We provide assistive equipment to people who cannot use their arms well enough to eat, shave or pick things up. We build our own equipment and want a five-axis climbing assistive arm that rides on a rail round a powered wheelchair. It must work from either side of the seat, and also move across to fixed points at a table or washbasin. A carer may prepare it for that move but must not have to lift it.

It works indoors among food, drink and wet cloths. A stop button must halt arm and rail without dropping the arm. A carer must be able to push the arm away from a trapped user even if its electronics have failed. We will have it assessed to ISO 13482.

Our shop is a small precision machine shop with two fitters. It has no budget for moulds or dies and nobody qualified to weld aluminium.

| Need | Target or limit |
|---|---|
| Yearly volume | 10 |
| Payload | 2 kg |
| Level reach from the shoulder joint | at least 0.95 m |
| Low reach | the floor beside the chair |
| Grip | 66 mm drinks can; spoon stem |
| Quarter turn of any joint | 4.5 s or less |
| One side of the seat to the other, round the back | 25 s or less |
| Mass of the arm | 15 kg or less |
| Mass with chair | 130 kg or less |
| Width with chair, arm folded | 1,000 mm or less |
| Supply to the arm | 24 V from the chair, 240 W |
| Stability | no tipping with the chair empty and the arm at full reach |
| Cost of parts and labour, with chair | €45,000 or less |
| Chair fixings, rail | four M8 threads, 445 mm above the floor, 260 mm apart lengthwise and 484 mm across |
| Chair fixings, underside | four M8 threads on one side, 105 mm up, 95 × 90 mm apart |

**Design reasoning**

**1. What the floor and the level reach ask of the links**

The shoulder axis stands 888 mm above the floor: 590 mm to the carriage top, plus 298 mm of dock and roll joint. The pitch joints turn ±135°. With the upper arm at 135° and the rest hanging straight down, the grip point drops 400 × 0.707 + 400 + 290 = 973 mm. Links of 350 mm would give 887 mm, with nothing to spare. I choose 400 mm links, so the level reach is 400 + 400 + 290 = 1,090 mm.

The worst load is the level stretch. The payload gives 2 × 9.81 × 1.09 = 21 Nm. I estimate 8.7 kg of arm beyond the shoulder, centred 0.62 m out, which gives 53 Nm. The shoulder therefore needs about 74 Nm.

**2. Two equal ends, so that the arm can climb**

A fixed base with a hand at the other end is lighter, but a carer would have to carry it to the table. A second arm there would mean paying for five drives twice. I make both ends alike: each is a docking cone with a gripper folded inside it. The axes run roll, pitch, pitch, pitch, roll.

The price is weight, because the wrist becomes the shoulder when the ends swap and must be as strong.

**3. One drive train, five times**

- **Gear.** Planetary gears are cheaper, but 0.1° of backlash moves a spoon 1.9 mm at full reach. I use a flat strain-wave gear of 160:1.
- **Motor.** A frameless motor of 0.7 Nm gives 112 Nm before losses. I rate the joint at 75 Nm, and at 120 Nm peak against the gear's 123 Nm.
- **Speed.** 25°/s needs 25 × 160 / 6 = 667 rpm.
- **Brake.** It is spring-applied, 0.7 Nm, and holds 112 Nm at the joint.
- **Bearing.** A crossed roller bearing of 70 × 86 × 8 mm carries thrust and tilt in one row.

A single design means 50 sets a year of each drive part instead of five kinds at ten, which serves the cost aim.

**4. Light links, because the shoulder has 1 Nm to spare**

The tubes are carbon fibre, 65 mm across with a 2 mm wall. Bending stress is only 74,000 / 6,050 = 12 MPa, so aluminium would be strong enough. It would add about 0.2 kg, though, and 0.8 Nm at the shoulder. Aluminium sleeves are bonded inside the tube ends and take the screws. The tubes also house the servo boards and the computer.

Each pitch joint is a 110 mm drum between two cheeks. The far cheek takes all the torque; the near one only runs on a thin bearing.

**5. A dock that closes itself and has no play**

Screwed flanges need a carer with a key. Here the end's own roll drive turns the cone 30° in a bayonet. Eight disc-spring stacks of 305 N pull it home with 2.4 kN. Taken simply about the seat's 51.7 mm rim, that resists 126 Nm of tilt. That covers the 74 Nm load, but the shoulder's 120 Nm peak only with the springs at full force, and 0.1 mm of wear takes off 9%. The cone could then lift by up to 0.35 mm, where the sprung ring meets its stop. Stiffer springs, or a shoulder peak held under 126 × 0.91 = 115 Nm, must prevent that.

A 6 mm taper bolt stops the cone turning back. At the 120 Nm peak it sees 120 / 0.056 = 2.1 kN, or 76 MPa in shear. The dock's supply contacts are live only while the cone is seated and the bolt is home.

**6. Fingers that hold without power**

A small servo turns a worm between two worm wheels, one for the thumb and one for the pair of fingers. It gives 0.35 × 24 × 0.36 = 3.0 Nm, half to each side, or about 40 N at 37 mm from the pivot. With rubber at a friction of 0.6, two sides hold 48 N against the payload's 20 N. Wet rubber must still give 20 / 80 = 0.25, which is to be tested. The worm locks, so the grip stays when the power goes. To free a trapped finger, the worm must also turn by hand, so its end has a socket for a 1.5 mm hexagon key. Such a key carries about 0.8 Nm, against the 0.35 Nm that closes the grip, and one turn opens each side by 360 / 24 = 15°. A key hangs at each release button. The socket lies between the fingers, so whether the key gets past the trapped hand, and how hard it turns with the servo's gears behind it, has to be tested. Printed wells under the finger slots keep drink out of the drive.

**7. A rail without a joint**

Straight rails with a separate bend would put two joints under the wheels, and we cannot weld them. I cut the U in one piece from 12 mm aluminium 7075 and give it vee edges. Four vee wheels carry the arm: 75 Nm across about 51 mm is 1.5 kN a side, or 0.8 kN a wheel with the weight.

A rack would have to be cut to the bend. A 20 mm toothed belt follows it on 18 rollers instead. Bringing 25 kg to 85 mm/s in 0.1 s takes 21 N, and the rest is rolling drag. The gearmotor gives 9 / 0.0286 = 314 N, rated at 280 N.

**8. Stop, release and leads**

- The stop button cuts the chair's supply to arm and rail. It also silences a radio box whose call keeps the drives enabled, so it stops the arm even when another dock feeds it. The brakes then drop.
- A hold-to-run button behind the backrest has its own fuse. It lifts the five brakes without a processor and shorts the motor windings, so that the arm can be pushed away and sinks slowly. How hard a push that takes has to be worked out and tested.
- That button reaches the arm only through the chair's dock, and at a fixed point a mains supply can fail and leave the arm braked. Each fixed point's dock therefore gets the same button, with its own 24 V battery of 2 Ah, a charge lamp and a 5 A fuse. The brakes draw 5 × 0.7 = 3.5 A. No fixed point may be used without it.
- A relay stops the chair driving while both ends are docked.
- Roll-joint leads pass through the hollow motor shaft. Pitch-joint leads make a loop outside and end in two plugs, so each link is wired before it is closed.
- A 1 m conduit feeds the carriage, and a spring reel holds up its slack.

**9. Making ten a year**

- **Turned:** drums, roll housings, caps, cones and drive parts. Bearing seats and the pilots that work with them are cut in one chucking where they must run true.
- **Milled:** cheeks, cross plates and carriage plates. They are held on a carrier for the first side and then turned over.
- **Laser-cut sheet:** bed, deck, trays, brackets and finger plates. The bed's and deck's edges are broken on the router.
- **Printed in PA12:** covers, radio box and finger wells. No mould is needed.
- **Bought:** chair, gears, motors, brakes, encoders, bearings, vee wheels, belt and gearmotor.

**10. Order of assembly and service**

1. Build each motor with its brake, slide it into its gear, then fit the encoder.
2. Build the grippers into the cones and screw the cones to the roll housings.
3. Bond sleeves and collars to the tubes, then slide in the wired trays.
4. Close the yokes on their dowels and plug in the joint leads.
5. Build rail, belt and carriage on the bench, then bolt them to the chair.
6. Fit the dock, set the arm in, turn it 30° and fit the latch.

Each cap comes off together with its near cheek, to reach the pitch encoder. The dock's mouth ring lifts off to free the socket's screws, and the socket then comes off to reach the contacts.

**11. Check against the brief**

- **Payload 2 kg:** to be tested. The shoulder needs an estimated 74 Nm of its rated 75, so the level stretch is a pose to pass through or to hold on the brake. If the arm beyond the shoulder weighs 0.2 kg more than estimated, it must be lightened.
- **Level reach:** met, 1.09 m against 0.95 m.
- **Floor:** met, with 85 mm to spare.
- **Can and spoon:** to be tested.
- **Quarter turn:** met, 90 / 25 = 3.6 s, which leaves 0.9 s of the 4.5 s for starting and stopping.
- **Side to side:** met with the anti-tip wheels already down, (2 × 282 + π × 382) / 85 = 21 s against 25 s.
- **Arm mass:** estimated at 12.8 kg, to be weighed.
- **Mass with chair:** 115 kg by estimate, to be weighed.
- **Width:** met, about 910 mm of the 1,000 mm with the carriage at one side and the opposite castor swung outward. That still will not pass an ordinary 800 mm door.
- **Supply:** not shown. 24 V through a 10 A fuse is 240 W, and the arm's own 8 A fuse is good for 192 W, but five motors at 0.7 Nm and 667 rpm give 5 × 49 = 245 W. The control board must limit their sum, and that limit has to be worked out. Rail and latch have their own 5 A fuse.
- **Stability:** missed with the anti-tip wheels up, and to be tested with them down. With the carriage behind and the anti-tip wheels down, I estimate that 35 kg m holds the chair against 9. With those wheels up it tips about the drive wheels, 0.24 m further forward: 35 − 90 × 0.24 = 13 against 9 + 25 × 0.24 = 15. A switch must keep the carriage off the bend until they are down, and they must stay down while it is there. What locks them down depends on the chair, and has to be worked out.
- **Chair fixings:** met; bed and stabiliser use the given threads. The boxes and the cord reel need seven more M5 threads in the battery box and backrest, which you haven't given; I must ask you whether they may be cut.
- **Stop, release and ISO 13482:** release is missed until a trial shows that the key reaches the worm past a trapped hand and turns it, and ISO 13482 is missed until fixed guards close the belt; all three are still to be tested. The assessment also needs contact forces and the stop circuit's performance level, neither yet worked out.
- **Yearly volume:** to be tested against the fitters' hours; no piece that we make needs a mould, a die or a weld.
- **Cost:** not costed; parts and labour must be priced against the €45,000 before release. The shared drive train, the bought chair and the absence of moulds serve it.
- **Food, drink and wet cloths:** not shown. The joints' bearings are sealed, but the link plugs lie open between the cheeks, and so does the dock once the arm has left it. Both need covers, and then a splash test.
- **Move to a fixed point:** not shown. How closely the chair must stand for the free end to find its dock has to be worked out, then tried.

Weak spots that remain:

- The belt's return runs and the rollers under the deck lie open. They can draw in fingers or a wet cloth, so fixed guards must close them. The vee wheels' studs pass only 4 mm above the belt, so the guards' shape and clearance there have to be worked out.
- Only one side of the chair has a stabiliser foot, so the other side rocks on its tyres. There 90 kg × 0.25 m = 22 kg m holds the chair against about 11 from the arm; the tipping test must include that side.
- A carer must take the guard off the free end before it can dock.
- A fixed point's release battery can go flat and leave the arm braked, so a carer must look at its charge lamp before the arm docks there.

The belt guards, the covers for plugs and dock, the anti-tip switch, the lock that keeps those wheels down and the worm's key are not yet in the model that follows. All five hold up its release to you, and so does the trial of that key. The model shows the chair's dock only, not those of the fixed points; a missing button there only keeps that table or washbasin out of use.

design.py (build123d, millimetres) builds the pieces and their assembly, and ends with product, the parts list, where each made piece names the folder of its shop programs. Its other words: bodies: what moves as one, the first standing still; joins: how the copies of a body hold; joints: a tree, each at 0 in the pose drawn; stops: copies that meet at the end of a range; couples: gears, screws, belts and cables; cables: drawn only; order: each copy with the way it comes from, and how far; show: about six seconds of the product at work; bends: pressed aside as the other moves; yearly: how many are made in a year; spec: the ratings, loads, sizes and flows of such a product; drives: what moves each axis; tools: tool points with their payload; tolerances: datums, sizes and fits that matter, by piece. Part 1 of 5:

FILE: design.py
import math
from contextlib import contextmanager

from build123d import *


# ---- Axes and pose
PLATE_Z = 590  # top of the carriage
SHOULDER = 298  # carriage to shoulder axis
LINK = 400
YAW, SHOULDER_BEND, ELBOW_BEND, WRIST_BEND, HAND_ROLL = 45, 2, 121, 0, 10
PITCH_RANGE, ROLL_RANGE, FINGER_RANGE = 135, 180, 146
RATIO = 160

# ---- Shop standards
LEAD_IN = 0.4
EDGE_BREAK, PLATE_BREAK = 0.3, 0.5  # on cut edges that a hand meets, of housings and of large plates; small pieces are tumbled
PLAY = 0.04  # between shaft and bore, at pilots and glued seats
TIGHT = 0.01  # on the shaft, at bearing seats
LOOSE = 0.2  # off the shaft, where a large ring only slips over another
PAINT_PLAY = 0.3  # off the shaft, where a painted face passes through a bore
PITCH = {2: 0.4, 2.5: 0.45, 3: 0.5, 4: 0.7, 5: 0.8, 6: 1, 8: 1.25, 10: 1.5}
CLEAR = {2: 2.4, 2.5: 2.9, 3: 3.4, 4: 4.5, 5: 5.5, 6: 6.6, 8: 9, 10: 11, 12: 13}
COUNTERBORE = {3: (6, 3.3), 4: (8, 4.3), 5: (9.5, 5.3), 8: (18, 6)}
DOWEL, PRESS = 4, 0.02  # a pin's press seat is reamed so much under its size
DOWEL_SEAT, DOWEL_SLIP = DOWEL - PRESS, DOWEL + PRESS  # and the hole that slips over it so much over
DOWEL_ZONE, PILOT_ZONE = 0.02, 0.03  # position tolerances: of dowel holes, and of the pilots that work with them
RING_REACH, FOOT_REACH, YOKE_REACH, LATCH_REACH, BLOCK_REACH, BAYONET_REACH = 7.3, 8, 9.3, 8, 6.3, 5  # of screws into blind threads
POST_REACH, BAND_REACH, DECK_REACH, SIDE_REACH, SWITCH_REACH, BAR_REACH, CLAMP_REACH, STUD_REACH, EDGE_REACH = 15, 9, 8.5, 9.3, 5, 12, 9, 6.5, 6
YOKE_DOWEL_DEPTH, FOOT_DOWEL_DEPTH = 8, 5

# ---- Drive train of all five axes; z runs from the output bearing to the encoder
CROSS_ID, CROSS_OD, CROSS_W = 70, 86, 8  # crossed roller bearing RA7008
CROSS_INNER, CROSS_OUTER = 75, 81  # its abutments
CROSS_NIP = 0.2  # housing and flange end so far short of its face, so that both rings are clamped at any width from 7.88 to 8
GEAR_OD, GEAR_PCD, GEAR_Z, GEAR_W = 85, 78, 18, 10  # strain wave gear, size 25
GEAR_PIN, GEAR_PIN_L = 3, 14  # four coiled spring pins key its circular spline: 1.1 kN each when the brake stops a loaded arm, and they shear at 3.8
CUP_PIN, CUP_PIN_L = 4, 10  # four more key its flexspline: 1.9 kN each at the peak torque, and they shear at 6.7
CUP_Z, CUP_OD, CUP_BOSS, CUP_PCD, CUP_BORE = 11, 62.5, 40, 32, 24
WAVE_Z, WAVE_PCD, WAVE_BORE = 27.5, 28, 20
WEB_Z, WEB_ID = 10.5, 72  # the housing's web between bearing and gear
FLANGE_W, FLANGE_PCD, FLANGE_PILOT, FLANGE_RECESS = 10, 58, 46, 3
CARRIER_Z, CARRIER_FLANGE, CARRIER_WEB, CARRIER_END = GEAR_Z + GEAR_W, 4, 31.5, 62
CARRIER_OD, RIM_OD, RIM_Z, RIM_PCD = 63.5, 72, 52, 66
STATOR_OD, STATOR_ID, STATOR_Z, STATOR_W, STACK_W, WINDING_OD = 60, 38, 36.5, 24, 15, 55
FRONT_BEARING, FRONT_Z = (20, 32, 7), 33  # 6804
REAR_BEARING, REAR_Z = (17, 26, 5), 57  # 6803
BEARING_BOSS, WASHER_W = 36, 0.6
SHAFT_BORE, SHAFT_HOLLOW, SHAFT_FLANGE, SHAFT_END, SHAFT_FLAT = 13, 16, 34, 82.5, 7.5
BRAKE_Z, BRAKE_OD, BRAKE_W, BRAKE_PCD = 65, 56, 15, 49
UNIT_PILOT = 1  # the brake is centred so deep in the rear plate, and the encoder in the brake
ENCODER_Z, ENCODER_OD, ENCODER_W, ENCODER_PCD = BRAKE_Z + BRAKE_W - UNIT_PILOT, 40, 8, 34
GUARD_OD, GUARD_WALL, GUARD_END = 12, 1, 86
STEADY_OD, STEADY_W = 14, 6  # a plain bush in the motor shaft centres the guard tube's free end
TRACK_OD, TRACK_W, TRACK_GAP, TRACK_SCREW = 27.8, 3, 0.3, 6  # the encoder's two rings, their air gap, and the length of their set screws
SEAL_OD, SEAL_W, RING_W = 83, 4, 6
MOTOR_LEAD_Z, MOTOR_LEAD_WAY = 57, 6

# ---- Pitch joint; z runs along the axis toward the green cap, the foot lies toward -y
DRUM_OD, DRUM_HALF = 110, 43
DRIVE_Z = RING_W - DRUM_HALF
DRUM_RING_OD, DRUM_RING_PCD = 104, 95
STEP_OD, STEP_Z, GROOVE_OD, GROOVE_Z, GROOVE_R = 106, -18, 98, (-12, 6), 3
CHAMBER_ID, CHAMBER_Z = 92, 9
SUPPORT_ID, SUPPORT_OD, SUPPORT_W = 88.9, 101.6, 6.35  # thin-section bearing JA035
SUPPORT_SHOULDER, SUPPORT_FLOAT = 99, 0.5  # a shoulder in the drum keeps it on the cap, and leaves its outer ring so much to float
VENT_Z, VENT_ANGLE = -5, 120  # a screw in the groove closes the drum
FOOT, FOOT_W, FOOT_FILLET, FOOT_SCREW = 57, 70, 12, 28.5
FOOT_DOWELS = [(-10, 30), (10, 30)]
WAY_D, FOOT_WAY, FOOT_BUSH_L, OUTLET_D, OUTLET_Z, OUTLET_BUSH_L = 14, 16, 18, 18, 3, 7  # cable ways
DRUM_POCKET_R, DRUM_POCKET_W, DRUM_POCKET_DEPTH = 48.2, 6.5, 23
CHEEK_D, CHEEK_Z, CHEEK_T, YOKE_W, YOKE_END, CROSS_T = 96, 44, 7, 68, 94, 11
YOKE_SCREW, YOKE_DOWEL = 13.5, 23.5
YOKE_ROW = YOKE_END - CROSS_T / 2
CAP_OD, CAP_END, CAP_WALL, CAP_PCD = 63, 78, 1.2, 76
BLOCK_T, NECK_TOP_T = 12, 10
BLOCK_BORE = 40  # lets the trunk's connector through

# ---- Links
TUBE_OD, TUBE_WALL, COLLAR_OD, COLLAR_W = 65, 2, 68, 17
SLEEVE_OD, SLEEVE_ID, SLEEVE_LENGTH = 60.8, 58.4, 92  # bonded over 1.5 diameters
HEAD_ID, HEAD_W, HEAD_PCD, SLEEVE_PILOT = 46, 11, 53, 1
COLLAR_SCREW_Z, GLUE_HOLE_Z, GLUE_HOLE_D = 7, 36, 5
UPPER_TUBE, FORE_TUBE = LINK - YOKE_END - FOOT - BLOCK_T, LINK - 2 * YOKE_END
FIT_PITCH, FIT_END, FIT_W, FIT_DEPTH, FIT_PLUG_BACK, FIT_NOSE = 3, 3.85, 6.85, 16.9, 7.9, 6.1  # Molex Micro-Fit 3.0, two rows: housing 43020 and its plug 43025
FIT_EAR, FIT_PANEL = 1.8, 2  # the housing's snap ears, and the web that they hold
POWER_WAYS, POWER_X, SIGNAL_WAYS, SIGNAL_X = 12, 13.5, 16, 4  # a link's two sockets
SOCKET_POCKET_X, SOCKET_POCKET_W = (-4, 21.5), 33  # under their web, with room for the plugs' latches
TRUNK_X, TRUNK_Z = 12, 108  # the elbow's connector lies in the upper tube, over the control board
TRAY_T, TRAY_W, TRAY_X, TRAY_LIP, TRAY_TAB, TRAY_START = 1.5, 32, -9, 6.5, (11, 18), 11
TRAY_SCREWS = [(-16, -4.5), (-16, 4.5)]
BOARD_W, BOARD_T, SERVO_L, CONTROL_L, BOARD_HOLE, BOARD_GAP, STANDOFF, STANDOFF_D = 34, 1.6, 62, 88, 4.5, 2, 5, 4.2
UPPER_BOARDS, FORE_BOARDS = (SERVO_L, SERVO_L, CONTROL_L), (SERVO_L, SERVO_L, SERVO_L)
SERVO_SOCKETS = {"motor": (-23.3, 11), "brake": (-24.5, -10.5), "encoder": (-11, -12.5), "bus in": (26.5, 10.3), "bus out": (26.5, -10.3)}
CONTROL_SOCKETS = {"supply A": (-39.5, 10), "supply B": (-39.5, -10), "bus A": (-18.5, 10.3), "bus B": (-18.5, -10.3), "gripper A": (4, 14), "gripper B": (4, -14), "antenna": (30.5, 6),
                   "resistor": (39.5, -11)}
DRIVER_AT = (-8, 2)  # the bridge chip, over its thermal pad
DUMP_OHMS, DUMP_AT, DUMP_SIZE, DUMP_HOLE, DUMP_PIN, DUMP_PITCH = 33, (196, 0), (21, 16, 5), 5, 8, 10  # the chopper's TO-247 resistor; a loaded lowering warms the upper tray by 1.3 K

# ---- Roll unit and cone; z runs from the pitch axis to the tip
NECK_OD, NECK_ID, NECK_FLANGE_OD, NECK_FLANGE_Z, NECK_END, NECK_PCD = 66, 61, 92, 97, 103, 80
OUTPUT_OD, OUTPUT_PILOT = 90, 70
ROLL_OD, ROLL_Z, ROLL_PCD, ROLL_END, ROLL_SEAMS, ROLL_PILOT = 118, 110, 109, 142, (122, 132), 115
ROLL_DRIVE = ROLL_Z + RING_W
SPIGOT_OD, SPIGOT_ID, SPIGOT_END, CONE_SCREW_Z = 108, 98, 155, 151  # a close pilot, onto which the radial screws clamp the cone
ROLL_POCKET_R, ROLL_POCKET_W, ROLL_POCKET_DEPTH = 50.5, 11, 24
BAND_OD, BAND_END, SKIRT_OD, SKIRT_END, CONE_WALL = 114, 161, 112, 213, 3
ROLL_VENT_D, ROLL_VENT_ANGLE, ROLL_VENT_Z = 2.5, 124, 128
CONE_ANGLE, NOSE_OD, NOSE_END, CONE_FLOOR = 55, 44, 257, 230
CONE_TURN = 135  # of the cone on its housing, which takes the fingers' wells past the drive's leads
HOOP_ID, HOOP_Z = 96, 199  # the skirt is thicker where it takes the latch
LUG_D, LUG_Z, LUG_R, LUG_ANGLES, BAYONET = 5, 242.5, (16, 26), (45, 135, 235, 305), 30  # unevenly spaced as a key
BOLT_D, BOLT_Z, BOLT_ANGLE, BOLT_TAPER, BOLT_STROKE, UNDOCKED = 6, 206, 55, 8, 6, 100
CATCH_D, CATCH_R = 10, (49.7, 55.7)  # the hardened bush in which the bolt's taper seats without play
CONTACT_R, CONTACT_ANGLES, BUSH_D, BUSH_L, PAD_D, PAD_T, LEAD_HOLE = 17, (255, 285, 90), 6, 8, 4, 1.5, 4  # plus, minus and brake release
CHANNEL_END, CHANNEL_W, CHANNEL_Z = (13, 12.4), 5.2, 237  # takes the third contact's lead out from over the gripper's servo
PIN_D, PIN_L, SOLDER_CUP = 2.5, 11, (1.4, 4)
HOOD_OD, HOOD_RIM, HOOD_ID, HOOD_LIP = 138, 130, 122, 107
HOOD_Z, HOOD_FLOOR, HOOD_STEP, HOOD_END, HOOD_SCREW_Z = 206, 216, 224, 243, 210
HOOD_NOTCH_W, HOOD_NOTCHES = 18, [((45, 63), 212), ((45, 75), HOOD_STEP)]  # for the fingers: (from, to), floor

# ---- Gripper: a thumb on the cone's +x, and two fingers that close against it; all lie in the cone while it docks
MODULE, WORM_D, WHEEL_TEETH, WHEEL_FACE = 0.7, 8.4, 24, 6  # a worm of one start, by its pitch diameter
WHEEL_D, WORM_BORE = MODULE * WHEEL_TEETH, WORM_D + 2 * MODULE + 0.6
WORM_KEY = (1.5, 2.5)  # the hexagon socket in the worm's end, across and deep: a key opens the grip without power
PIVOT_R, PIVOT_Z, PIVOT_D, PIVOT_L, DRIVE_PIN_D, DRIVE_PIN_R = (WORM_D + WHEEL_D) / 2, 247.8, 3, 30, 2, 4.8
SECOND_PINS = 6.5 * 360 / WHEEL_TEETH  # the worm is half a tooth out of step on its other side, so each wheel has a second pair of pin holes, for the fingers
GRIP_CASE, GRIP_CASE_Y, GRIP_MOTOR_Z, GRIP_HOLES, GRIP_HEAD_SINK = (20, 34, 23), 7.5, 232, (16, 30), 1.5  # Dynamixel XC330: its case, whose middle lies beside the axis
HORN_D, HORN_T, HORN_PCD, GRIP_SCREW_L = 16, 3, 12, 25
ADAPTER_D, ADAPTER_T, ADAPTER_ROOM, GRIP_SHAFT_D, GRIP_SHAFT_FLAT, GRIP_SHAFT_END, GRIP_SEAL = 17.4, 1.6, 0.3, 4, 1.5, 245.5, 1
THRUST_Z, THRUST_SIZE, THRUST_WASHER, JOURNAL_D, THRUST_REACH, THRUST_SCREWS = 253, (26, 8), 1, 3, 6, [(0, -8.5), (0, 8.5)]  # the worm runs between this plate and a washer
SLOT_W, SLOT_CORNER, HUB_FLOOR = 16.4, 2.5, 238.4
SLOT_STEPS = [((3.8, 30), HUB_FLOOR), ((13.5, 53.8), 207.5), ((45, 62), 210.8)]  # (from, to), floor: for the hub, the blades and the tips' swing
WELL_KNEE, WELL_HEEL, WELL_WALL = (33.5, 209.3), 226, 1.2  # the trough that closes a slot toward the drive
FINGER_T, FINGER_HUB, FINGER_PAD_W, STOWED = 5, 7, 7, -131.6
PAD_FACE = [(6, 22), (6, 40), (0, 51), (0.75, 53.9)]  # from the pivot, y toward the tip: a hook for a can, and a flat that pinches a spoon
PAD_BACK = [(8, 22), (8, 40.5), (2.1, 51.3), (2.7, 53.8)]
FINGER_OUTLINE = [(-4.6, 5.2), (2.3, 12.1), *PAD_BACK, (5, 53.6), (13.5, 41), (13.5, 16.5), (5.1, 8.4), (5, 4)]

# ---- Dock; z from the top of the carriage
DOCK_FOOT_OD, DOCK_Z, DOCK_OD, DOCK_FLANGE, DOCK_PCD = 133, 20, 140, 6, 120
WAIST_OD, MOUTH_ID, MOUTH_Z, DOCK_TOP, MOUTH_PIN_Z = 111, 108, 60, 82, 67
WELL_D, WELL_Z, THROAT_D, DOCK_PILOT, DOCK_BORE = 90, 61, 60, 3, 42
BAYONET_T, BAYONET_PCD, LUG_WAY, ENTRY_W, ENTRY_PLAY = 9.4, 76, 5.5, 7, 2  # the ring that takes the lugs; ENTRY_PLAY in degrees
FUNNEL_DROP, FUNNEL_PLAY, FUNNEL_CREST = 0.8, 0.3, 0.5  # its collar carries the socket's funnel on down to the bore, so far under the cone and inside the throat
RAMP, RAMP_CORNER = 3.5, 0.5  # its ramps' slope, and their root
RING_LIFT, RING_STOP, GUIDE_PIN_D, GUIDE_PIN_HEAD = 0.25, 0.35, 5, (8, 4)  # the lugs lift it off its shoulder screws' heads, and leave so much to the socket
DISC, DISC_COUNT, STACK_H = (5.2, 10, 0.5), 6, 3.45  # on each of those eight screws, springs press it back: 2.4 kN in all, and 9% more or less for 0.1 of scatter or wear
CONTACT_BLOCK_OD, CONTACT_BLOCK_T, CONTACT_BLOCK_PCD, PROBE_D = 66, 14, 56, 5
SENSOR_D, SENSOR_Z, SENSOR_ANGLE, SENSOR_RETURN = 6, 72, 15, 33
CONDUIT_D, GLAND_D, GLAND_PITCH, GLAND_THREAD, GLAND_OD, GLAND_RISE, GLAND_REACH, GLAND_BEND = 12, 16, 1.5, 10, 19, 24, 34, 15  # an elbow gland holds each end of the conduit
CONDUIT_ANGLE, GLAND_FLAT, INLET_ANGLES, INLET_D, INLET_L = 120, 65.5, (180, 60), 8, 10  # in the dock's foot: for the conduit, the latch's lead and the end sensors'
LATCH_R, LATCH_Z, LATCH_W, LATCH_T = (57, 90, 116), (22, 101), 22, 2
LATCH_SEAT, LATCH_SCREWS = 74, [(63.5, -6.5), (63.5, 6.5)]  # the slot whose walls take the base roll's torque
KNOB_R, KNOB_D, KNOB_STEM = 76, 12, 4  # draws the bolt by hand

# ---- Rail, belt and carriage; the U is centred on BEND
BEND = (-272, 372)
RAIL_R, RAIL_W, RAIL_T, RAIL_Z, RAIL_END, RAIL_VEE = 385, 56, 12, 537, 88, 5
WHEEL_OD, WHEEL_W, WHEEL_ROOT, WHEEL_X = 46, 16, 17.5, 68
WHEEL_REACH = WHEEL_ROOT + RAIL_T / 2 - RAIL_VEE + 0.05
BULGE_R = math.hypot(RAIL_R + WHEEL_REACH, WHEEL_X) - WHEEL_REACH  # the bend is wider than the legs, so that the carriage's middle stays as far out from BEND as on the legs
EASE_R, EASE_IN_R, EASE_ANGLE = 6000, 376, 35  # each leg swings out to it on two arcs, on which all four wheels stay in their vees with under 0.5 of play
POST_R, POST_D, POST_ANGLES, POST_XS = 360, 30, range(96, 265, 21), (-240, -110, 72)
BAND_R, BAND_T, BAND_SCREW_Z, BED_Z, BED_T, BED_INNER, BED_LEG = 379, 4, 485, 445, 10, 255, 50
BED_R, BED_FLARE = 380, (96, 112)  # its edge is the followers' track
HATCH_T, HATCH_Z, HATCH_ANGLE, HATCH_X, WINDOW = 1.5, (466, 494), 11.5, -228, (26, 14)
BED_TOP, RAIL_UNDER = BED_Z + BED_T, RAIL_Z - RAIL_T
EAR_XS, EAR_W, EAR_R = (-190, 70), 60, 242
BELT_R, BELT_Z, BELT_W, BELT_T, BELT_PITCH, PULLEY_TEETH, PULLEY_D, PULLEY_X = 382, 497, 20, 3, 5, 36, 56, 120
PULLEY_R, BELT_MIDDLE = BELT_R - PULLEY_D / 2, BELT_Z + BELT_W / 2
RUNNER_D, RUNNER_W, RUNNER_NOTCH = 28, 22, (27, 492)  # a roller each side of every post carries the belt round the bend
GUIDE_R, GUIDE_D, GUIDE_COUNT, STUD_D, STUD_OD = 275, 48, 8, 12, 20
DECK_R, DECK_Z, DECK_T, DECK_TIP, DECK_BACK, DECK_INNER = 296, 543, 4, -235, -378, 208
BUFFER_D, BUFFER_H, BUFFER_X, STOP_PIN = 44, 25, 37, 10
TRAVEL, OVERRUN = BUFFER_X - BUFFER_D / 2 - STOP_PIN / 2, 8  # to the buffer; straight on into the bend, until the inner wheel must turn
TOP_SIZE, TOP_T, TOP_CORNER, TOP_EDGE = (198, 148), 12, 18, 1
TOP_SCREWS, EDGE_XS = [(x, y) for x in (-86, 86) for y in (-22, 42)], (-21, 21)
WHEEL_PLATE_T, SIDE_Y, SIDE_T, SIDE_W, SIDE_BOTTOM = 12, -70, 10, 196, 420
TOP_UNDER = PLATE_Z - TOP_T
WHEEL_PLATE_Z = TOP_UNDER - WHEEL_PLATE_T
SIDE_SCREW_XS, SIDE_NOTCH, SIDE_SEAM, TOMMY_Z = (-88, -21, 21, 88), (31, 7), 0.4, 552
TEE_STEM, TEE_FOOT, TEE_TOP, TEE_STEP, TEE_T, TEE_SCREW_ZS = 41, 94, 556, 451, 3, (427, 473, 538)
TEE_RELIEF, PEG_L, PEG_THREAD = 6, 14, 8
ROLLER_D, ROLLER_W, ROLLER_SHOULDER, ROLLER_BAR, ROLLER_BAR_Z, ROLLER_LEG, BAR_SCREW_Z = 30, 14, 8, (160, 48, 32), 440, 20, 449
CLAMP_W, CLAMP_H, CLAMP_SCREW, CLAMP_LIFT = 34, 36, 9, 6  # it lifts the belt off the rollers, so that the toothed plate passes them
JAW_H, JAW_T, JAW_RIB, JAW_RIBS, JAW_SCREW, JAW_SCREW_L = 32, 3, (1.3, 1.2), 7, (11, 13), 30  # the toothed plate
COVER_Z, COVER_WALL, COVER_SLEEVE, WASHER_M6 = (BED_TOP, 546), 3, 10, 1.6
COVER_OUTLINE = [(94, 95), (124, 88), (164, 50), (188, -6), (182, -16), (134, -16), (134, 14), (94, 14)]
COVER_POST, COVER_GAP = (164, 2), 7  # its window ends so far beyond the pulley's rim, just behind the belt
COVER_BAY = (6, 36, 18)  # in its wall over that window: the inner wheel runs into it while the buffer gives
STOP_BOX, STOP_AT = (53, 68, 68), (128, 136, 452)
BAR_X, BAR_Y, BAR_TOP, BAR_SECTION, LEVELLER_Y = -80, 2, 80, (45, 25, 3), 22
BAR_LENGTH, BEAM_YS, BEAM_LENGTH, BEAM_SPAN = 320, (205, 295), 140, 95
MOTOR_D, MOTOR_PILOT, MOTOR_PCD, MOTOR_SHAFT_D = 54, 32, 44, 12
PULLEY_BEARING, TOWER_OD, TOWER_FLANGE, TOWER_TOP = (12, 28, 8), 34, 8, 481  # 6001
IDLER_X, IDLER_SHIFT = 119, 4  # each way, to tension the belt
IDLER_FOOT, IDLER_WASHER, IDLER_REACH = (44, 18), (8.4, 23, 4), 16
JACK_Z, JACK_L, JACK_HEAD, JACK_REACH = 12, 16, (10, 4), 12  # a screw in that foot bears on the last post: it sets the tension and takes the pull
RADIO_BOX, RADIO_WALL, RADIO_EAR, RADIO_BOARD_Z, RADIO_LEAD_Z, RADIO_Z = (100, 52, 34), 2, 60, 27, 5, 260  # on the battery box
DECK_WAY, DECK_GLAND_TURN = (-226, 15), 45
RELAY_BOX, RELAY_Z, RELEASE_BOX, RELEASE_Y, BOX_EAR = (80, 55, 36), 250, (50, 50, 32), 85, 9  # behind the battery box and behind the backrest
REEL_D, REEL_W, BACK_FIXING_Z = 56, 21, 850  # a spring reel behind the backrest lifts the conduit's slack off the rail

# ---- Wheelchair, bought; y from its middle
REAR_AT, REAR_TRACK, REAR_D, REAR_W, REAR_RIM = (-324, 180), 258, 360, 80, 216
CASTOR_X, CASTOR_TRACK, CASTOR_D, CASTOR_W, CASTOR_RIM, CASTOR_TRAIL, CASTOR_TURN = 140, 280, 250, 76, 120, 45, -36
SEAT_X, SEAT_HALF, SEAT_Z = (-280, 150), 218, (457, 528)
TIP_WHEEL_AT, TIP_WHEEL_TRACK, TIP_WHEEL_D = (-560, 25), 110, 50  # its anti-tip wheels, set down on the floor: 35 kg m hold the empty chair against 9 from the arm
STAY_X, STAY_Z, STAY_PLATE = (-400, -230), 378, [(-451, 377), (-499, 334), (-480, 303), (-428, 350)]  # over each drive wheel
BACK_HALF, BACK_LINE = 188, [(-328, 430), (-345, 700), (-445, 950)]


# ======== Sketch helpers
def corners(points):
    """The corners (r, z) of a turned section; a third number chamfers that corner."""
    out = []
    for before, (r, z, *edge), after in zip(points[-1:] + points[:-1], points, points[1:] + points[:1]):
        for other in (before, after) if edge else ():
            share = edge[0] / math.dist((r, z), other[:2])
            out.append((r + (other[0] - r) * share, z + (other[1] - z) * share))
        out += [] if edge else [(r, z)]
    return out


def outline(points, plane=Plane.XY):
    """A closed polygon on that plane, facing along its normal."""
    turning = sum(a[0] * b[1] - b[0] * a[1] for a, b in zip(points, points[1:] + points[:1]))
    return Face(Wire.make_polygon([plane.from_local_coords(p) for p in points[::1 if turning > 0 else -1]]))


def section(points):
    return outline(corners(points), Plane.XZ)


def ring(inner, outer, z0, z1, edge=0):
    """The section of a plain ring, by its diameters."""
    e = (edge,) if edge else ()
    return [(inner / 2, z0, *(e if inner else ())), (outer / 2, z0, *e), (outer / 2, z1, *e), (inner / 2, z1, *(e if inner else ()))]


def polar(r, angle):
    return r * math.cos(math.radians(angle)), r * math.sin(math.radians(angle))


def circle(pcd, count, start=0):
    return [polar(pcd / 2, start + 360 * k / count) for k in range(count)]


def square(half):
    return [(x, y) for x in (-half, half) for y in (-half, half)]


def top(z):
    return Plane.XY.offset(z)


def under(z):
    """A face at z that looks down; its y is the piece's -y."""
    return Plane((0, 0, z), x_dir=(1, 0, 0), z_dir=(0, 0, -1))


def mirrored(spots):
    return [(x, -y) for x, y in spots]


def radial(r, angle, z):
    """A spot on a cylinder, looking outward."""
    return Rot(0, 0, angle) * Pos(r, 0, z) * Rot(0, 90, 0)


def at(plane, spots):
    return [plane.location * Pos(*spot) for spot in spots]


def tapped(d, reach):
    """The section of a blind tapped hole below z = 0, for a screw that reaches so far in."""
    depth = round(reach + 1.5 * PITCH[d] + 0.1, 1)
    core, end = round(d - PITCH[d] + 0.01, 1) / 2, depth + 2 * PITCH[d]
    return [(0, 0), (d / 2, 0), (d / 2, -depth), (core, -depth), (core, -end), (0, -end - 0.6 * core)]


def reamed(d, depth):
    """The section of a blind reamed hole below z = 0."""
    core = round(d - 0.2, 1) / 2
    return [(0, 0), (d / 2, 0), (d / 2, -depth), (core, -depth), (core, -depth - 0.5), (0, -depth - 0.5 - 0.6 * core)]


def drilled(points):
    """The room that a hole of that section takes."""
    return Solid.revolve(section(points), 360, Axis.Z)


def counterbored(d, depth=None):
    CounterBoreHole(CLEAR[d] / 2, COUNTERBORE[d][0] / 2, COUNTERBORE[d][1], depth)


def sunk(d, depth):
    """The section of a countersunk hole for ISO 10642 below z = 0."""
    mouth = 1.12 * d
    return [(0, 0), (mouth, 0), (CLEAR[d] / 2, CLEAR[d] / 2 - mouth), (CLEAR[d] / 2, -depth), (0, -depth)]


# ======== Drive train
C = LEAD_IN
OUTPUT_DOWEL = polar(FLANGE_PCD / 2, 30)
CUP_PINS = circle(CUP_PCD, 4, 22.5)  # between the flexspline's screws
GEAR_PINS = circle(GEAR_PCD, 4, 22.5)
OUTPUT_FLANGE = [((GUARD_OD + PLAY) / 2, FLANGE_RECESS, C), (FLANGE_PILOT / 2, FLANGE_RECESS), (FLANGE_PILOT / 2, CROSS_NIP, C), ((CROSS_ID + TIGHT) / 2, CROSS_NIP, C),
                 ((CROSS_ID + TIGHT) / 2, CROSS_W), (CROSS_INNER / 2, CROSS_W), (CROSS_INNER / 2, FLANGE_W, C), (CUP_BOSS / 2, FLANGE_W), (CUP_BOSS / 2, CUP_Z),
                 ((CUP_BORE - PLAY) / 2, CUP_Z), ((CUP_BORE - PLAY) / 2, CUP_Z + 2.5, C), ((GUARD_OD + PLAY) / 2, CUP_Z + 2.5, C)]


def make_output_flange():
    with BuildPart() as p:
        revolve(section(OUTPUT_FLANGE), Axis.Z)
        with Locations(top(CUP_Z)):
            with PolarLocations(FLANGE_PCD / 2, 6):
                Hole(5 / 2)
            with PolarLocations(CUP_PCD / 2, 8):
                Hole(4 / 2)
            with Locations(*CUP_PINS):
                Hole(CUP_PIN / 2)
            with Locations(OUTPUT_DOWEL):
                Hole(DOWEL_SEAT / 2)
    return p.part


MOTOR_SHAFT = [(SHAFT_HOLLOW / 2, WAVE_Z - 2.5, C), ((WAVE_BORE - PLAY) / 2, WAVE_Z - 2.5, C), ((WAVE_BORE - PLAY) / 2, WAVE_Z), (SHAFT_FLANGE / 2, WAVE_Z, C),
               (SHAFT_FLANGE / 2, CARRIER_WEB - 0.5, C), (FRONT_BEARING[0] / 2 + 1.5, CARRIER_WEB - 0.5), (FRONT_BEARING[0] / 2 + 1.5, FRONT_Z), ((FRONT_BEARING[0] + TIGHT) / 2, FRONT_Z),
               ((FRONT_BEARING[0] + TIGHT) / 2, REAR_Z, C), ((REAR_BEARING[0] + TIGHT) / 2, REAR_Z), ((REAR_BEARING[0] + TIGHT) / 2, SHAFT_END, C), (SHAFT_BORE / 2, SHAFT_END, C),
               (SHAFT_BORE / 2, BRAKE_Z), (STEADY_OD / 2, BRAKE_Z), (STEADY_OD / 2, REAR_Z - 1), (SHAFT_HOLLOW / 2, REAR_Z - 3)]


def make_motor_shaft():
    with BuildPart() as p:
        revolve(section(MOTOR_SHAFT), Axis.Z)
        with Locations(top(CARRIER_WEB - 0.5)), PolarLocations(WAVE_PCD / 2, 4):
            Hole(3 / 2, 5)
        with Locations(top(BRAKE_Z)), PolarLocations(SHAFT_FLAT, 2):  # two flats drive the brake disc; the encoder ring's set screw bears on one
            Box(5, 20, SHAFT_END - BRAKE_Z, align=(Align.MIN, Align.CENTER, Align.MIN), mode=Mode.SUBTRACT)
    return p.part


STATOR_SEAT = STATOR_OD + PLAY
BOSS_END, TROUGH_Z, TROUGH_OD = FRONT_Z + FRONT_BEARING[2], STATOR_Z - 2.5, STATOR_OD - 3
MOTOR_CARRIER = [(FRONT_BEARING[1] / 2 - 1.5, CARRIER_WEB, 0.3), (STATOR_OD / 2 - 1, CARRIER_WEB), (STATOR_OD / 2 - 1, CARRIER_Z, C), ((GEAR_OD - PLAY) / 2, CARRIER_Z, C),
                 ((GEAR_OD - PLAY) / 2, CARRIER_Z + CARRIER_FLANGE, C), (CARRIER_OD / 2, CARRIER_Z + CARRIER_FLANGE), (CARRIER_OD / 2, RIM_Z), (RIM_OD / 2, RIM_Z),
                 (RIM_OD / 2, CARRIER_END, C), (STATOR_SEAT / 2, CARRIER_END, C), (STATOR_SEAT / 2, BOSS_END), (FRONT_BEARING[1] / 2, BOSS_END, C),
                 (FRONT_BEARING[1] / 2, FRONT_Z), (FRONT_BEARING[1] / 2 - 1.5, FRONT_Z)]


def make_motor_carrier():
    with BuildPart() as p:
        revolve(section(MOTOR_CARRIER), Axis.Z)
        revolve(section(ring(BEARING_BOSS, TROUGH_OD, TROUGH_Z, BOSS_END)), Axis.Z, mode=Mode.SUBTRACT)  # room for the end winding
        with Locations(top(CARRIER_Z + CARRIER_FLANGE)), PolarLocations(GEAR_PCD / 2, 8):
            Hole(CLEAR[3] / 2, CARRIER_FLANGE)
        with Locations(top(CARRIER_END)), PolarLocations(RIM_PCD / 2, 4, 45):
            add(drilled(tapped(3, 5)), mode=Mode.SUBTRACT)
        with Locations(radial(RIM_OD / 2, 0, MOTOR_LEAD_Z)):
            Hole(MOTOR_LEAD_WAY / 2, 7)
    return p.part


REAR_LIP = REAR_Z + REAR_BEARING[2] + WASHER_W
REAR_PLATE = [(REAR_BEARING[1] / 2, REAR_Z, C), (REAR_BEARING[1] / 2 + 2.5, REAR_Z, C), (REAR_BEARING[1] / 2 + 2.5, CARRIER_END - 1.2), (STATOR_OD / 2, CARRIER_END - 1.2, 0.3),
              (STATOR_OD / 2, CARRIER_END), (RIM_OD / 2, CARRIER_END, C), (RIM_OD / 2, BRAKE_Z, C), (BRAKE_OD / 2 + 1.8, BRAKE_Z), (BRAKE_OD / 2 + 1.8, BRAKE_Z + UNIT_PILOT),
              (BRAKE_OD / 2, BRAKE_Z + UNIT_PILOT, 0.3), (BRAKE_OD / 2, BRAKE_Z), (REAR_BEARING[1] / 2 - 2, BRAKE_Z, C), (REAR_BEARING[1] / 2 - 2, REAR_LIP), (REAR_BEARING[1] / 2, REAR_LIP)]


def make_rear_plate():
    with BuildPart() as p:
        revolve(section(REAR_PLATE), Axis.Z)
        with Locations(top(BRAKE_Z)):
            with PolarLocations(RIM_PCD / 2, 4, 45):
                Hole(CLEAR[3] / 2)
            with PolarLocations(BRAKE_PCD / 2, 3, 60):
                Hole(3 / 2)
    return p.part


GUARD_TUBE = ring(GUARD_OD - 2 * GUARD_WALL, GUARD_OD, FLANGE_RECESS, GUARD_END, 0.3)


def make_guard_tube():
    """Keeps the leads off the motor shaft, and takes the output's angle back to the encoder."""
    with BuildPart() as p:
        revolve(section(GUARD_TUBE), Axis.Z)
    return p.part


def gear_seats(z):
    """The inside of a housing from the motor's side to the output bearing, which starts at z."""
    return [(GEAR_OD / 2, z + CARRIER_Z + CARRIER_FLANGE, C), (GEAR_OD / 2, z + GEAR_Z), (WEB_ID / 2, z + GEAR_Z, C), (WEB_ID / 2, z + WEB_Z), (CROSS_OUTER / 2, z + WEB_Z),
            (CROSS_OUTER / 2, z + CROSS_W), (CROSS_OD / 2, z + CROSS_W), (CROSS_OD / 2, z + CROSS_NIP, C)]


def bearing_ring(outer, z):
    """The section of the ring that clamps the output bearing, which starts at z, and holds its seal."""
    return [(SEAL_OD / 2, z - RING_W, C), (outer / 2, z - RING_W, 0.8), (outer / 2, z, C), (CROSS_OUTER / 2 - 1, z), (CROSS_OUTER / 2 - 1, z - RING_W + SEAL_W), (SEAL_OD / 2, z - RING_W + SEAL_W)]


# ======== Pitch joint
DRUM_BLANK = math.ceil(2 * math.hypot(FOOT, FOOT_W / 2))
SUPPORT_FLOOR = DRUM_HALF - SUPPORT_W - SUPPORT_FLOAT
DRUM = [(SUPPORT_OD / 2, DRUM_HALF, C), (SUPPORT_OD / 2, SUPPORT_FLOOR), (SUPPORT_SHOULDER / 2, SUPPORT_FLOOR, EDGE_BREAK), (SUPPORT_SHOULDER / 2, CHAMBER_Z),
        (CHAMBER_ID / 2, CHAMBER_Z, C), (CHAMBER_ID / 2, DRIVE_Z + CARRIER_Z + CARRIER_FLANGE), *gear_seats(DRIVE_Z),
        (DRUM_RING_OD / 2, DRIVE_Z + CROSS_NIP), (DRUM_RING_OD / 2, -DRUM_HALF, C), (DRUM_BLANK / 2, -DRUM_HALF), (DRUM_BLANK / 2, DRUM_HALF)]
DRUM_POCKETS = [(a + 8.5, 28) for a in range(0, 360, 45)]  # between the ring's screws
VENT, VENT_DEPTH = radial(GROOVE_OD / 2, VENT_ANGLE, VENT_Z), 8


def drum_outline():
    with BuildSketch(mode=Mode.PRIVATE) as s:
        Circle(DRUM_OD / 2)
        Rectangle(FOOT_W, FOOT, align=(Align.CENTER, Align.MAX))
        fillet(s.vertices().filter_by(lambda v: -FOOT + 1 < v.Y < -1), FOOT_FILLET)
    return s.sketch


def arc_slots(radius, width, arcs):
    """Round-ended slots on a circle, each (start angle, sweep)."""
    with BuildSketch(mode=Mode.PRIVATE) as s:
        for start, sweep in arcs:
            SlotArc(Edge.make_circle(radius, start_angle=start, end_angle=start + sweep), width)
    return s.sketch


def make_drum():
    with BuildPart() as p:
        revolve(section(DRUM), Axis.Z)
        extrude(drum_outline(), DRUM_HALF, both=True, mode=Mode.INTERSECT)
        with BuildSketch(Plane.XZ):
            with Locations((GROOVE_OD / 2, GROOVE_Z[0])):
                RectangleRounded(DRUM_OD / 2, GROOVE_Z[1] - GROOVE_Z[0], GROOVE_R, align=(Align.MIN, Align.MIN))
            with Locations((STEP_OD / 2, STEP_Z)):
                Rectangle(DRUM_OD / 2, -STEP_Z, align=(Align.MIN, Align.MIN))
        revolve(axis=Axis.Z, mode=Mode.SUBTRACT)
        extrude(Pos(0, 0, DRIVE_Z) * arc_slots(DRUM_POCKET_R, DRUM_POCKET_W, DRUM_POCKETS), DRUM_POCKET_DEPTH, dir=(0, 0, 1), mode=Mode.SUBTRACT)
        with Locations(under(DRIVE_Z)), PolarLocations(DRUM_RING_PCD / 2, 8):
            add(drilled(tapped(3, RING_REACH)), mode=Mode.SUBTRACT)
        with Locations(top(DRIVE_Z + GEAR_Z)):
            with PolarLocations(GEAR_PCD / 2, 8):
                Hole(3 / 2, GEAR_Z - WEB_Z)
            with Locations(*GEAR_PINS):
                Hole(GEAR_PIN / 2, GEAR_Z - WEB_Z)
        with Locations(Plane.XZ.offset(FOOT)):
            with Locations(*square(FOOT_SCREW)):
                add(drilled(tapped(5, FOOT_REACH)), mode=Mode.SUBTRACT)
            with Locations(*FOOT_DOWELS):
                Cylinder(DOWEL_SEAT / 2, 20, mode=Mode.SUBTRACT)
            with Locations((0, FOOT_WAY)):
                Cylinder(WAY_D / 2, 24, mode=Mode.SUBTRACT)
        with Locations(radial(DRUM_OD / 2, 90, OUTLET_Z)):
            Cylinder(OUTLET_D / 2, 24, mode=Mode.SUBTRACT)
        with Locations(VENT):
            Cylinder(4 / 2, 2 * VENT_DEPTH, mode=Mode.SUBTRACT)
    return p.part


DRUM_RING = bearing_ring(DRUM_RING_OD - 0.2, DRIVE_Z)


def make_drum_ring():
    with BuildPart() as p:
        revolve(section(DRUM_RING), Axis.Z)
        with Locations(under(-DRUM_HALF)), PolarLocations(DRUM_RING_PCD / 2, 8):
            counterbored(3)
    return p.part


YOKE_SCREWS = [(x, YOKE_ROW) for x in (-YOKE_SCREW, YOKE_SCREW)]
YOKE_DOWELS = [(x, YOKE_ROW) for x in (-YOKE_DOWEL, YOKE_DOWEL)]


def cheek_outline():
    with BuildSketch(mode=Mode.PRIVATE) as s:
        Circle(CHEEK_D / 2)
        Rectangle(YOKE_W, YOKE_END, align=(Align.CENTER, Align.MIN))
        fillet(s.vertices().filter_by(lambda v: 1 < v.Y < YOKE_END - 1), 6)
    return s.sketch


def make_near_cheek():
    with BuildPart() as p:
        extrude(Pos(0, 0, CHEEK_Z) * cheek_outline(), CHEEK_T)
        with Locations(top(CHEEK_Z + CHEEK_T)):
            Hole(CAP_OD / 2)
            with PolarLocations(CAP_PCD / 2, 4, 45):
                counterbored(3)
            with Locations(*YOKE_SCREWS):
                counterbored(4)
            with Locations(*YOKE_DOWELS):
                Hole(DOWEL_SLIP / 2)
    return p.part


FAR_HUB = [(0, -CHEEK_Z), (CROSS_INNER / 2, -CHEEK_Z), (CROSS_INNER / 2, DRIVE_Z, C), ((FLANGE_PILOT - PLAY) / 2, DRIVE_Z), ((FLANGE_PILOT - PLAY) / 2, DRIVE_Z + 2.5, C), (0, DRIVE_Z + 2.5)]
FAR_POCKET, FAR_FLOOR, LIGHTENING_D = 40, 3, 10
LIGHTENING = circle(FLANGE_PCD + 2, 6, 30)[1:]  # between the screws, but for the dowel's place


def make_far_cheek():
    with BuildPart() as p:
        extrude(Pos(0, 0, -CHEEK_Z - CHEEK_T) * cheek_outline(), CHEEK_T)
        revolve(section(FAR_HUB), Axis.Z)
        revolve(section(ring(0, FAR_POCKET, FAR_FLOOR - CHEEK_Z - CHEEK_T, 0)), Axis.Z, mode=Mode.SUBTRACT)
        with Locations(*at(top(DRIVE_Z), LIGHTENING)):
            Hole(LIGHTENING_D / 2, DRIVE_Z + CHEEK_Z + CHEEK_T - FAR_FLOOR)
        with Locations(under(-CHEEK_Z - CHEEK_T)):
            with PolarLocations(FLANGE_PCD / 2, 6):
                counterbored(5)
            with Locations(*mirrored(YOKE_SCREWS)):
                counterbored(4)
            with Locations(*mirrored([*YOKE_DOWELS, OUTPUT_DOWEL])):
                Hole(DOWEL_SLIP / 2)
    return p.part


CAP_Z = DRUM_HALF - SUPPORT_W
CAP_R, CAP_PILOT_END = (CAP_OD - PAINT_PLAY) / 2, CHEEK_Z + CHEEK_T - 1  # the painted barrel passes through the cheek, in which only a bare pilot fits
CAP = [(CAP_PCD / 2 - 4, CAP_Z, C), ((SUPPORT_ID + TIGHT) / 2, CAP_Z, C), ((SUPPORT_ID + TIGHT) / 2, DRUM_HALF), (SUPPORT_ID / 2 + 1.5, DRUM_HALF), (SUPPORT_ID / 2 + 1.5, CHEEK_Z),
       ((CAP_OD - PLAY) / 2, CHEEK_Z), ((CAP_OD - PLAY) / 2, CAP_PILOT_END), (CAP_R, CAP_PILOT_END + C), (CAP_R, CAP_END, 0.8), (0, CAP_END), (0, CAP_END - CAP_WALL),
       (CAP_R - CAP_WALL, CAP_END - CAP_WALL), (CAP_R - CAP_WALL, CHEEK_Z - 2), (CAP_PCD / 2 - 4, CHEEK_Z - 2)]


def make_cap():
    """Covers the encoder; its flange is the journal of the near cheek."""
    with BuildPart() as p:
        revolve(section(CAP), Axis.Z)
        with Locations(top(CHEEK_Z)), PolarLocations(CAP_PCD / 2, 4, 45):
            Hole(3 / 2, CHEEK_Z - CAP_Z)
    return p.part


# ======== Links
SLEEVE_SEAT, PLATE_FACE, WEB_UNDER = SLEEVE_OD + PLAY, YOKE_END - CROSS_T, YOKE_END - SLEEVE_PILOT - FIT_PANEL


def fit_length(ways):
    return (ways / 2 - 1) * FIT_PITCH + FIT_END


def socket_pocket():
    with BuildSketch(mode=Mode.PRIVATE) as s, Locations((SOCKET_POCKET_X[0], 0)):
        RectangleRounded(SOCKET_POCKET_X[1] - SOCKET_POCKET_X[0], SOCKET_POCKET_W, 3.2, align=(Align.MIN, Align.CENTER))
    return s.sketch


def socket_windows():
    with BuildSketch(mode=Mode.PRIVATE) as s:
        for ways, x in ((POWER_WAYS, POWER_X), (SIGNAL_WAYS, SIGNAL_X)):
            with Locations((x, 0)):
                RectangleRounded(FIT_W + 0.25, fit_length(ways) + 2 * FIT_EAR + 0.1, 1.3)
    return s.sketch


def make_cross_plate():
    with BuildPart() as p:
        with Locations((0, 0, YOKE_ROW)):
            Box(YOKE_W, 2 * CHEEK_Z, CROSS_T)
        with Locations(top(YOKE_END)):
            Hole(SLEEVE_SEAT / 2, SLEEVE_PILOT)
            with Locations(*TRAY_SCREWS):
                Hole(3 / 2)
        extrude(socket_pocket(), WEB_UNDER, dir=(0, 0, 1), mode=Mode.SUBTRACT)
        extrude(socket_windows(), YOKE_END, dir=(0, 0, 1), mode=Mode.SUBTRACT)
        with Locations(under(PLATE_FACE)), PolarLocations(HEAD_PCD / 2, 6):
            counterbored(4)
        for side in (-1, 1):
            with Locations(*[Pos(x, side * CHEEK_Z, z) * Rot(-side * 90, 0, 0) for x, z in YOKE_SCREWS]):
                add(drilled(tapped(4, YOKE_REACH)), mode=Mode.SUBTRACT)
            with Locations(*[Pos(x, side * CHEEK_Z, z) * Rot(-side * 90, 0, 0) for x, z in YOKE_DOWELS]):
                add(drilled(reamed(DOWEL_SEAT, YOKE_DOWEL_DEPTH)), mode=Mode.SUBTRACT)
    return p.part


def foot_outline():
    with BuildSketch(mode=Mode.PRIVATE) as s:
        RectangleRounded(FOOT_W, FOOT_W, 2)
    return s.sketch

def make_elbow_block():
    with BuildPart() as p:
        extrude(Pos(0, 0, FOOT) * foot_outline(), BLOCK_T)
        with Locations(top(FOOT + BLOCK_T)):
            Hole(SLEEVE_SEAT / 2, SLEEVE_PILOT)
            Hole(BLOCK_BORE / 2)
            with Locations((0, FOOT_WAY)):
                Hole(WAY_D / 2)
            with Locations(*square(FOOT_SCREW)):
                counterbored(5)
        with Locations(under(FOOT)):
            with PolarLocations(HEAD_PCD / 2, 6):
                CounterBoreHole(CLEAR[4] / 2, COUNTERBORE[4][0] / 2, COUNTERBORE[4][1] + BLOCK_T - CROSS_T)
            with Locations(*mirrored(FOOT_DOWELS)):
                add(drilled(reamed(DOWEL_SLIP, FOOT_DOWEL_DEPTH)), mode=Mode.SUBTRACT)
    return p.part


SLEEVE = [(HEAD_ID / 2, -SLEEVE_PILOT, C), (SLEEVE_OD / 2, -SLEEVE_PILOT, C), (SLEEVE_OD / 2, SLEEVE_LENGTH, 0.5), (SLEEVE_ID / 2, SLEEVE_LENGTH), (SLEEVE_ID / 2, HEAD_W), (HEAD_ID / 2, HEAD_W, C)]
COLLAR_ANGLES = range(30, 360, 60)


def make_sleeve():
    with BuildPart() as p:
        revolve(section(SLEEVE), Axis.Z)
        with Locations(top(HEAD_W)), PolarLocations(HEAD_PCD / 2, 6):
            Hole(4 / 2, HEAD_W + SLEEVE_PILOT)
        with Locations(*[radial(SLEEVE_OD / 2, a, COLLAR_SCREW_Z) for a in COLLAR_ANGLES]):
            Hole(4 / 2, 9)
        with Locations(radial(SLEEVE_OD / 2, 0, GLUE_HOLE_Z)):  # for the adhesive, or the antenna's lead
            Hole(GLUE_HOLE_D / 2, 3)
    return p.part


COLLAR = ring(TUBE_OD + 0.1, COLLAR_OD, 0, COLLAR_W, 0.3)


def make_collar():
    with BuildPart() as p:
        revolve(section(COLLAR), Axis.Z)
        with Locations(*[radial(COLLAR_OD / 2, a, COLLAR_SCREW_Z) for a in COLLAR_ANGLES]):
            Hole(CLEAR[4] / 2, 3)
    return p.part


def carbon_tube(length, antenna=False):
    with BuildPart() as p:
        revolve(section(ring(TUBE_OD - 2 * TUBE_WALL, TUBE_OD, 0, length)), Axis.Z)
        with Locations(*[radial(TUBE_OD / 2, a, z) for a in COLLAR_ANGLES for z in (COLLAR_SCREW_Z, length - COLLAR_SCREW_Z)]):
            Hole(CLEAR[4] / 2, 3)
        if antenna:
            with Locations(radial(TUBE_OD / 2, 0, length - GLUE_HOLE_Z)):
                Hole(GLUE_HOLE_D / 2, 3)
    return p.part


def board_middles(lengths):
    """Where the boards lie along their tray."""
    return [TRAY_START + sum(lengths[:k]) + k * BOARD_GAP + length / 2 for k, length in enumerate(lengths)]


def standoff_spots(lengths):
    return [(x + side * (length / 2 - BOARD_HOLE), 0) for x, length in zip(board_middles(lengths), lengths) for side in (-1, 1)]


def tray_length(lengths):
    return board_middles(lengths)[-1] + lengths[-1] / 2


def tray(lengths, screws=()):
    """A shallow channel along x with a tab at x = 0; the boards lie over z = TRAY_T, lips and tab turn down."""
    t, length = TRAY_T, tray_length(lengths)
    with BuildPart() as p:
        with BuildSketch(Plane.YZ.offset(TRAY_START)):
            with Locations((0, t)):
                RectangleRounded(TRAY_W, 4 * TRAY_LIP, 2 * t, align=(Align.CENTER, Align.MAX))
            RectangleRounded(TRAY_W - 2 * t, 4 * TRAY_LIP, t, align=(Align.CENTER, Align.MAX), mode=Mode.SUBTRACT)
            with Locations((0, -TRAY_LIP)):
                Rectangle(2 * TRAY_W, 4 * TRAY_LIP, align=(Align.CENTER, Align.MAX), mode=Mode.SUBTRACT)
        extrude(amount=length - TRAY_START)
        with BuildSketch(Plane.XZ) as tab:
            Polygon((0, t), (0, -TRAY_TAB[0]), (t, -TRAY_TAB[0]), (t, 0), (TRAY_START, 0), (TRAY_START, t), align=None)
            fillet(tab.vertices().sort_by_distance((0, t, 0))[0], 2 * t)
            fillet(tab.vertices().sort_by_distance((t, 0, 0))[0], t)
        extrude(amount=TRAY_TAB[1] / 2, both=True)
        with Locations(*standoff_spots(lengths)):
            Hole(STANDOFF_D / 2)
        with Locations(*[Pos(t, y, x - TRAY_X) * Rot(0, 90, 0) for x, y in TRAY_SCREWS]):
            Hole(CLEAR[3] / 2, 2 * t)
        for spot in screws:
            with Locations(spot):
                Hole(CLEAR[3] / 2)
    return p.part


def make_upper_tray():
    return tray(UPPER_BOARDS, [DUMP_AT])


def make_forearm_tray():
    return tray(FORE_BOARDS)


def board(length):
    with BuildPart() as p:
        with BuildSketch():
            Rectangle(length, BOARD_W)
            with Locations(*[(side * (length / 2 - BOARD_HOLE), 0) for side in (-1, 1)]):
                Circle(3.2 / 2, mode=Mode.SUBTRACT)
        extrude(amount=BOARD_T)
    return p.part


def make_servo_board():
    return board(SERVO_L)


def make_control_board():
    return board(CONTROL_L)


# ======== Roll unit
NECK_Z, NECK_FLOOR, NECK_PILOT = FOOT + NECK_TOP_T, FOOT + 4, 1.5
NECK_SPOOL = [(NECK_OD / 2, NECK_FLOOR), (NECK_OD / 2, NECK_FLANGE_Z), (NECK_FLANGE_OD / 2, NECK_FLANGE_Z, EDGE_BREAK), (NECK_FLANGE_OD / 2, NECK_END, C), ((OUTPUT_PILOT - PLAY) / 2, NECK_END),
              ((OUTPUT_PILOT - PLAY) / 2, NECK_END + NECK_PILOT, C), (NECK_ID / 2, NECK_END + NECK_PILOT, C), (NECK_ID / 2, NECK_FLOOR)]
NECK_DOWEL = polar(NECK_PCD / 2, 90)


def make_neck():
    with BuildPart() as p:
        extrude(Pos(0, 0, FOOT) * foot_outline(), NECK_TOP_T)
        revolve(section(ring(0, NECK_ID, NECK_FLOOR, NECK_Z)), Axis.Z, mode=Mode.SUBTRACT)
        revolve(section(NECK_SPOOL), Axis.Z)
        with Locations(*at(top(NECK_Z), [(0, FOOT_WAY)])):
            Hole(WAY_D / 2, NECK_TOP_T)
        with Locations(top(NECK_END)):
            with Locations(*square(FOOT_SCREW)):  # through the flange too, for the driver
                Hole(CLEAR[5] / 2)
            with PolarLocations(NECK_PCD / 2, 6):
                Hole(CLEAR[4] / 2, NECK_END - NECK_FLANGE_Z)
            with Locations(NECK_DOWEL):
                Hole(DOWEL_SLIP / 2, NECK_END - NECK_FLANGE_Z)
        with Locations(*at(under(FOOT), mirrored(FOOT_DOWELS))):
            add(drilled(reamed(DOWEL_SLIP, FOOT_DOWEL_DEPTH)), mode=Mode.SUBTRACT)
    return p.part


ROLL_OUTPUT = [(FLANGE_PILOT / 2 - 3, NECK_END + 2, C), (OUTPUT_PILOT / 2, NECK_END + 2), (OUTPUT_PILOT / 2, NECK_END, C), (OUTPUT_OD / 2, NECK_END, C), (OUTPUT_OD / 2, ROLL_Z - 0.5, C),
               (CROSS_INNER / 2, ROLL_Z - 0.5), (CROSS_INNER / 2, ROLL_DRIVE, C), ((FLANGE_PILOT - PLAY) / 2, ROLL_DRIVE), ((FLANGE_PILOT - PLAY) / 2, ROLL_DRIVE + 2.5, C),
               (FLANGE_PILOT / 2 - 3, ROLL_DRIVE + 2.5, C)]


def make_roll_output():
    with BuildPart() as p:
        revolve(section(ROLL_OUTPUT), Axis.Z)
        with Locations(under(NECK_END + 2)):
            with PolarLocations(FLANGE_PCD / 2, 6):
                counterbored(5)
            with Locations(*mirrored([OUTPUT_DOWEL])):
                Hole(DOWEL_SLIP / 2)
        with Locations(under(NECK_END)):
            with PolarLocations(NECK_PCD / 2, 6):
                Hole(4 / 2, ROLL_Z - NECK_END - 0.5)
            with Locations(*mirrored([NECK_DOWEL])):
                Hole(DOWEL_SEAT / 2, ROLL_Z - NECK_END - 0.5)
    return p.part


ROLL_COVER = [(SEAL_OD / 2, ROLL_Z, C), (ROLL_OD / 2, ROLL_Z, 0.5), (ROLL_OD / 2, ROLL_SEAMS[0] - 0.2, 0.3), (ROLL_PILOT / 2, ROLL_SEAMS[0] - 0.2, 0.3), (ROLL_PILOT / 2, ROLL_DRIVE),
              *bearing_ring(ROLL_OD, ROLL_DRIVE)[3:]]
ROLL_START = 22.5  # of its circles of eight screws


def make_roll_cover():
    with BuildPart() as p:
        revolve(section(ROLL_COVER), Axis.Z)
        with Locations(under(ROLL_Z)), PolarLocations(ROLL_PCD / 2, 8, ROLL_START):
            counterbored(3, RING_W)
    return p.part


SEAM_DEPTH = 0.3  # a V groove of 90 degrees
SEAM_MIDDLE = ROLL_SEAMS[1] + SEAM_DEPTH
ROLL_HOUSING = [*gear_seats(ROLL_DRIVE), ((ROLL_PILOT - LOOSE) / 2, ROLL_DRIVE + CROSS_NIP, C), ((ROLL_PILOT - LOOSE) / 2, ROLL_SEAMS[0]), (ROLL_OD / 2, ROLL_SEAMS[0], 0.3), (ROLL_OD / 2, ROLL_END, 0.5),
                ((SPIGOT_OD - PLAY) / 2, ROLL_END), ((SPIGOT_OD - PLAY) / 2, SPIGOT_END, 0.6), (SPIGOT_ID / 2, SPIGOT_END, C), (SPIGOT_ID / 2, ROLL_DRIVE + CARRIER_Z + CARRIER_FLANGE)]
ROLL_POCKETS = [(ROLL_START + a + 9, 27) for a in range(0, 360, 45)]
CONE_SCREW_ANGLES, ROLL_VENT = [ROLL_START + a for a in range(0, 360, 45)], radial(ROLL_OD / 2, ROLL_VENT_ANGLE, ROLL_VENT_Z)


def make_roll_housing():
    with BuildPart() as p:
        revolve(section(ROLL_HOUSING), Axis.Z)
        with BuildSketch(Plane.XZ), Locations((ROLL_OD / 2, SEAM_MIDDLE)):
            RegularPolygon(SEAM_DEPTH, 4)
        revolve(axis=Axis.Z, mode=Mode.SUBTRACT)
        extrude(Pos(0, 0, ROLL_DRIVE) * arc_slots(ROLL_POCKET_R, ROLL_POCKET_W, ROLL_POCKETS), ROLL_POCKET_DEPTH, dir=(0, 0, 1), mode=Mode.SUBTRACT)
        with Locations(under(ROLL_DRIVE)), PolarLocations(ROLL_PCD / 2, 8, ROLL_START):
            add(drilled(tapped(3, RING_REACH)), mode=Mode.SUBTRACT)
        with Locations(top(ROLL_DRIVE + GEAR_Z)):
            with PolarLocations(GEAR_PCD / 2, 8):
                Hole(3 / 2, GEAR_Z - WEB_Z)
            with Locations(*GEAR_PINS):
                Hole(GEAR_PIN / 2, GEAR_Z - WEB_Z)
        with Locations(ROLL_VENT):
            Hole(ROLL_VENT_D / 2, ROLL_OD / 2 - ROLL_POCKET_R)
        with Locations(*[radial(SPIGOT_OD / 2, a, CONE_SCREW_Z) for a in CONE_SCREW_ANGLES]):
            Hole(3 / 2, 6)
    return p.part


def cone_z(r, wall=0):
    """Where the docking cone, or its inside, has that radius."""
    return SKIRT_END + (SKIRT_OD / 2 - r) / math.tan(math.radians(CONE_ANGLE)) - wall / math.sin(math.radians(CONE_ANGLE))


def cone_r(z, wall=0):
    return (cone_z(0, wall) - z) * math.tan(math.radians(CONE_ANGLE))


CONE_INSIDE = [(cone_r(CONE_FLOOR, CONE_WALL), CONE_FLOOR), (HOOP_ID / 2, cone_z(HOOP_ID / 2, CONE_WALL)), (HOOP_ID / 2, HOOP_Z)]
SHAFT_WAY, HORN_END, HORN_WAY = GRIP_SHAFT_D + 1.7 * GRIP_SEAL, GRIP_MOTOR_Z + HORN_T, ADAPTER_D + 2 * ADAPTER_ROOM
HORN_FLOOR, GRIP_BACK = HORN_END + ADAPTER_T + ADAPTER_ROOM, GRIP_MOTOR_Z - GRIP_CASE[2]
GRIP_CORNERS = [(x * GRIP_HOLES[0] / 2, GRIP_CASE_Y + y * GRIP_HOLES[1] / 2) for x, y in square(1)]
GRIP_SCREWS, GRIP_REACH = GRIP_CORNERS[::2], GRIP_SCREW_L + GRIP_HEAD_SINK - GRIP_CASE[2]  # the two beside the horn; the pocket takes the servo's torque
HORN_SCREWS = circle(HORN_PCD, 4, 45)
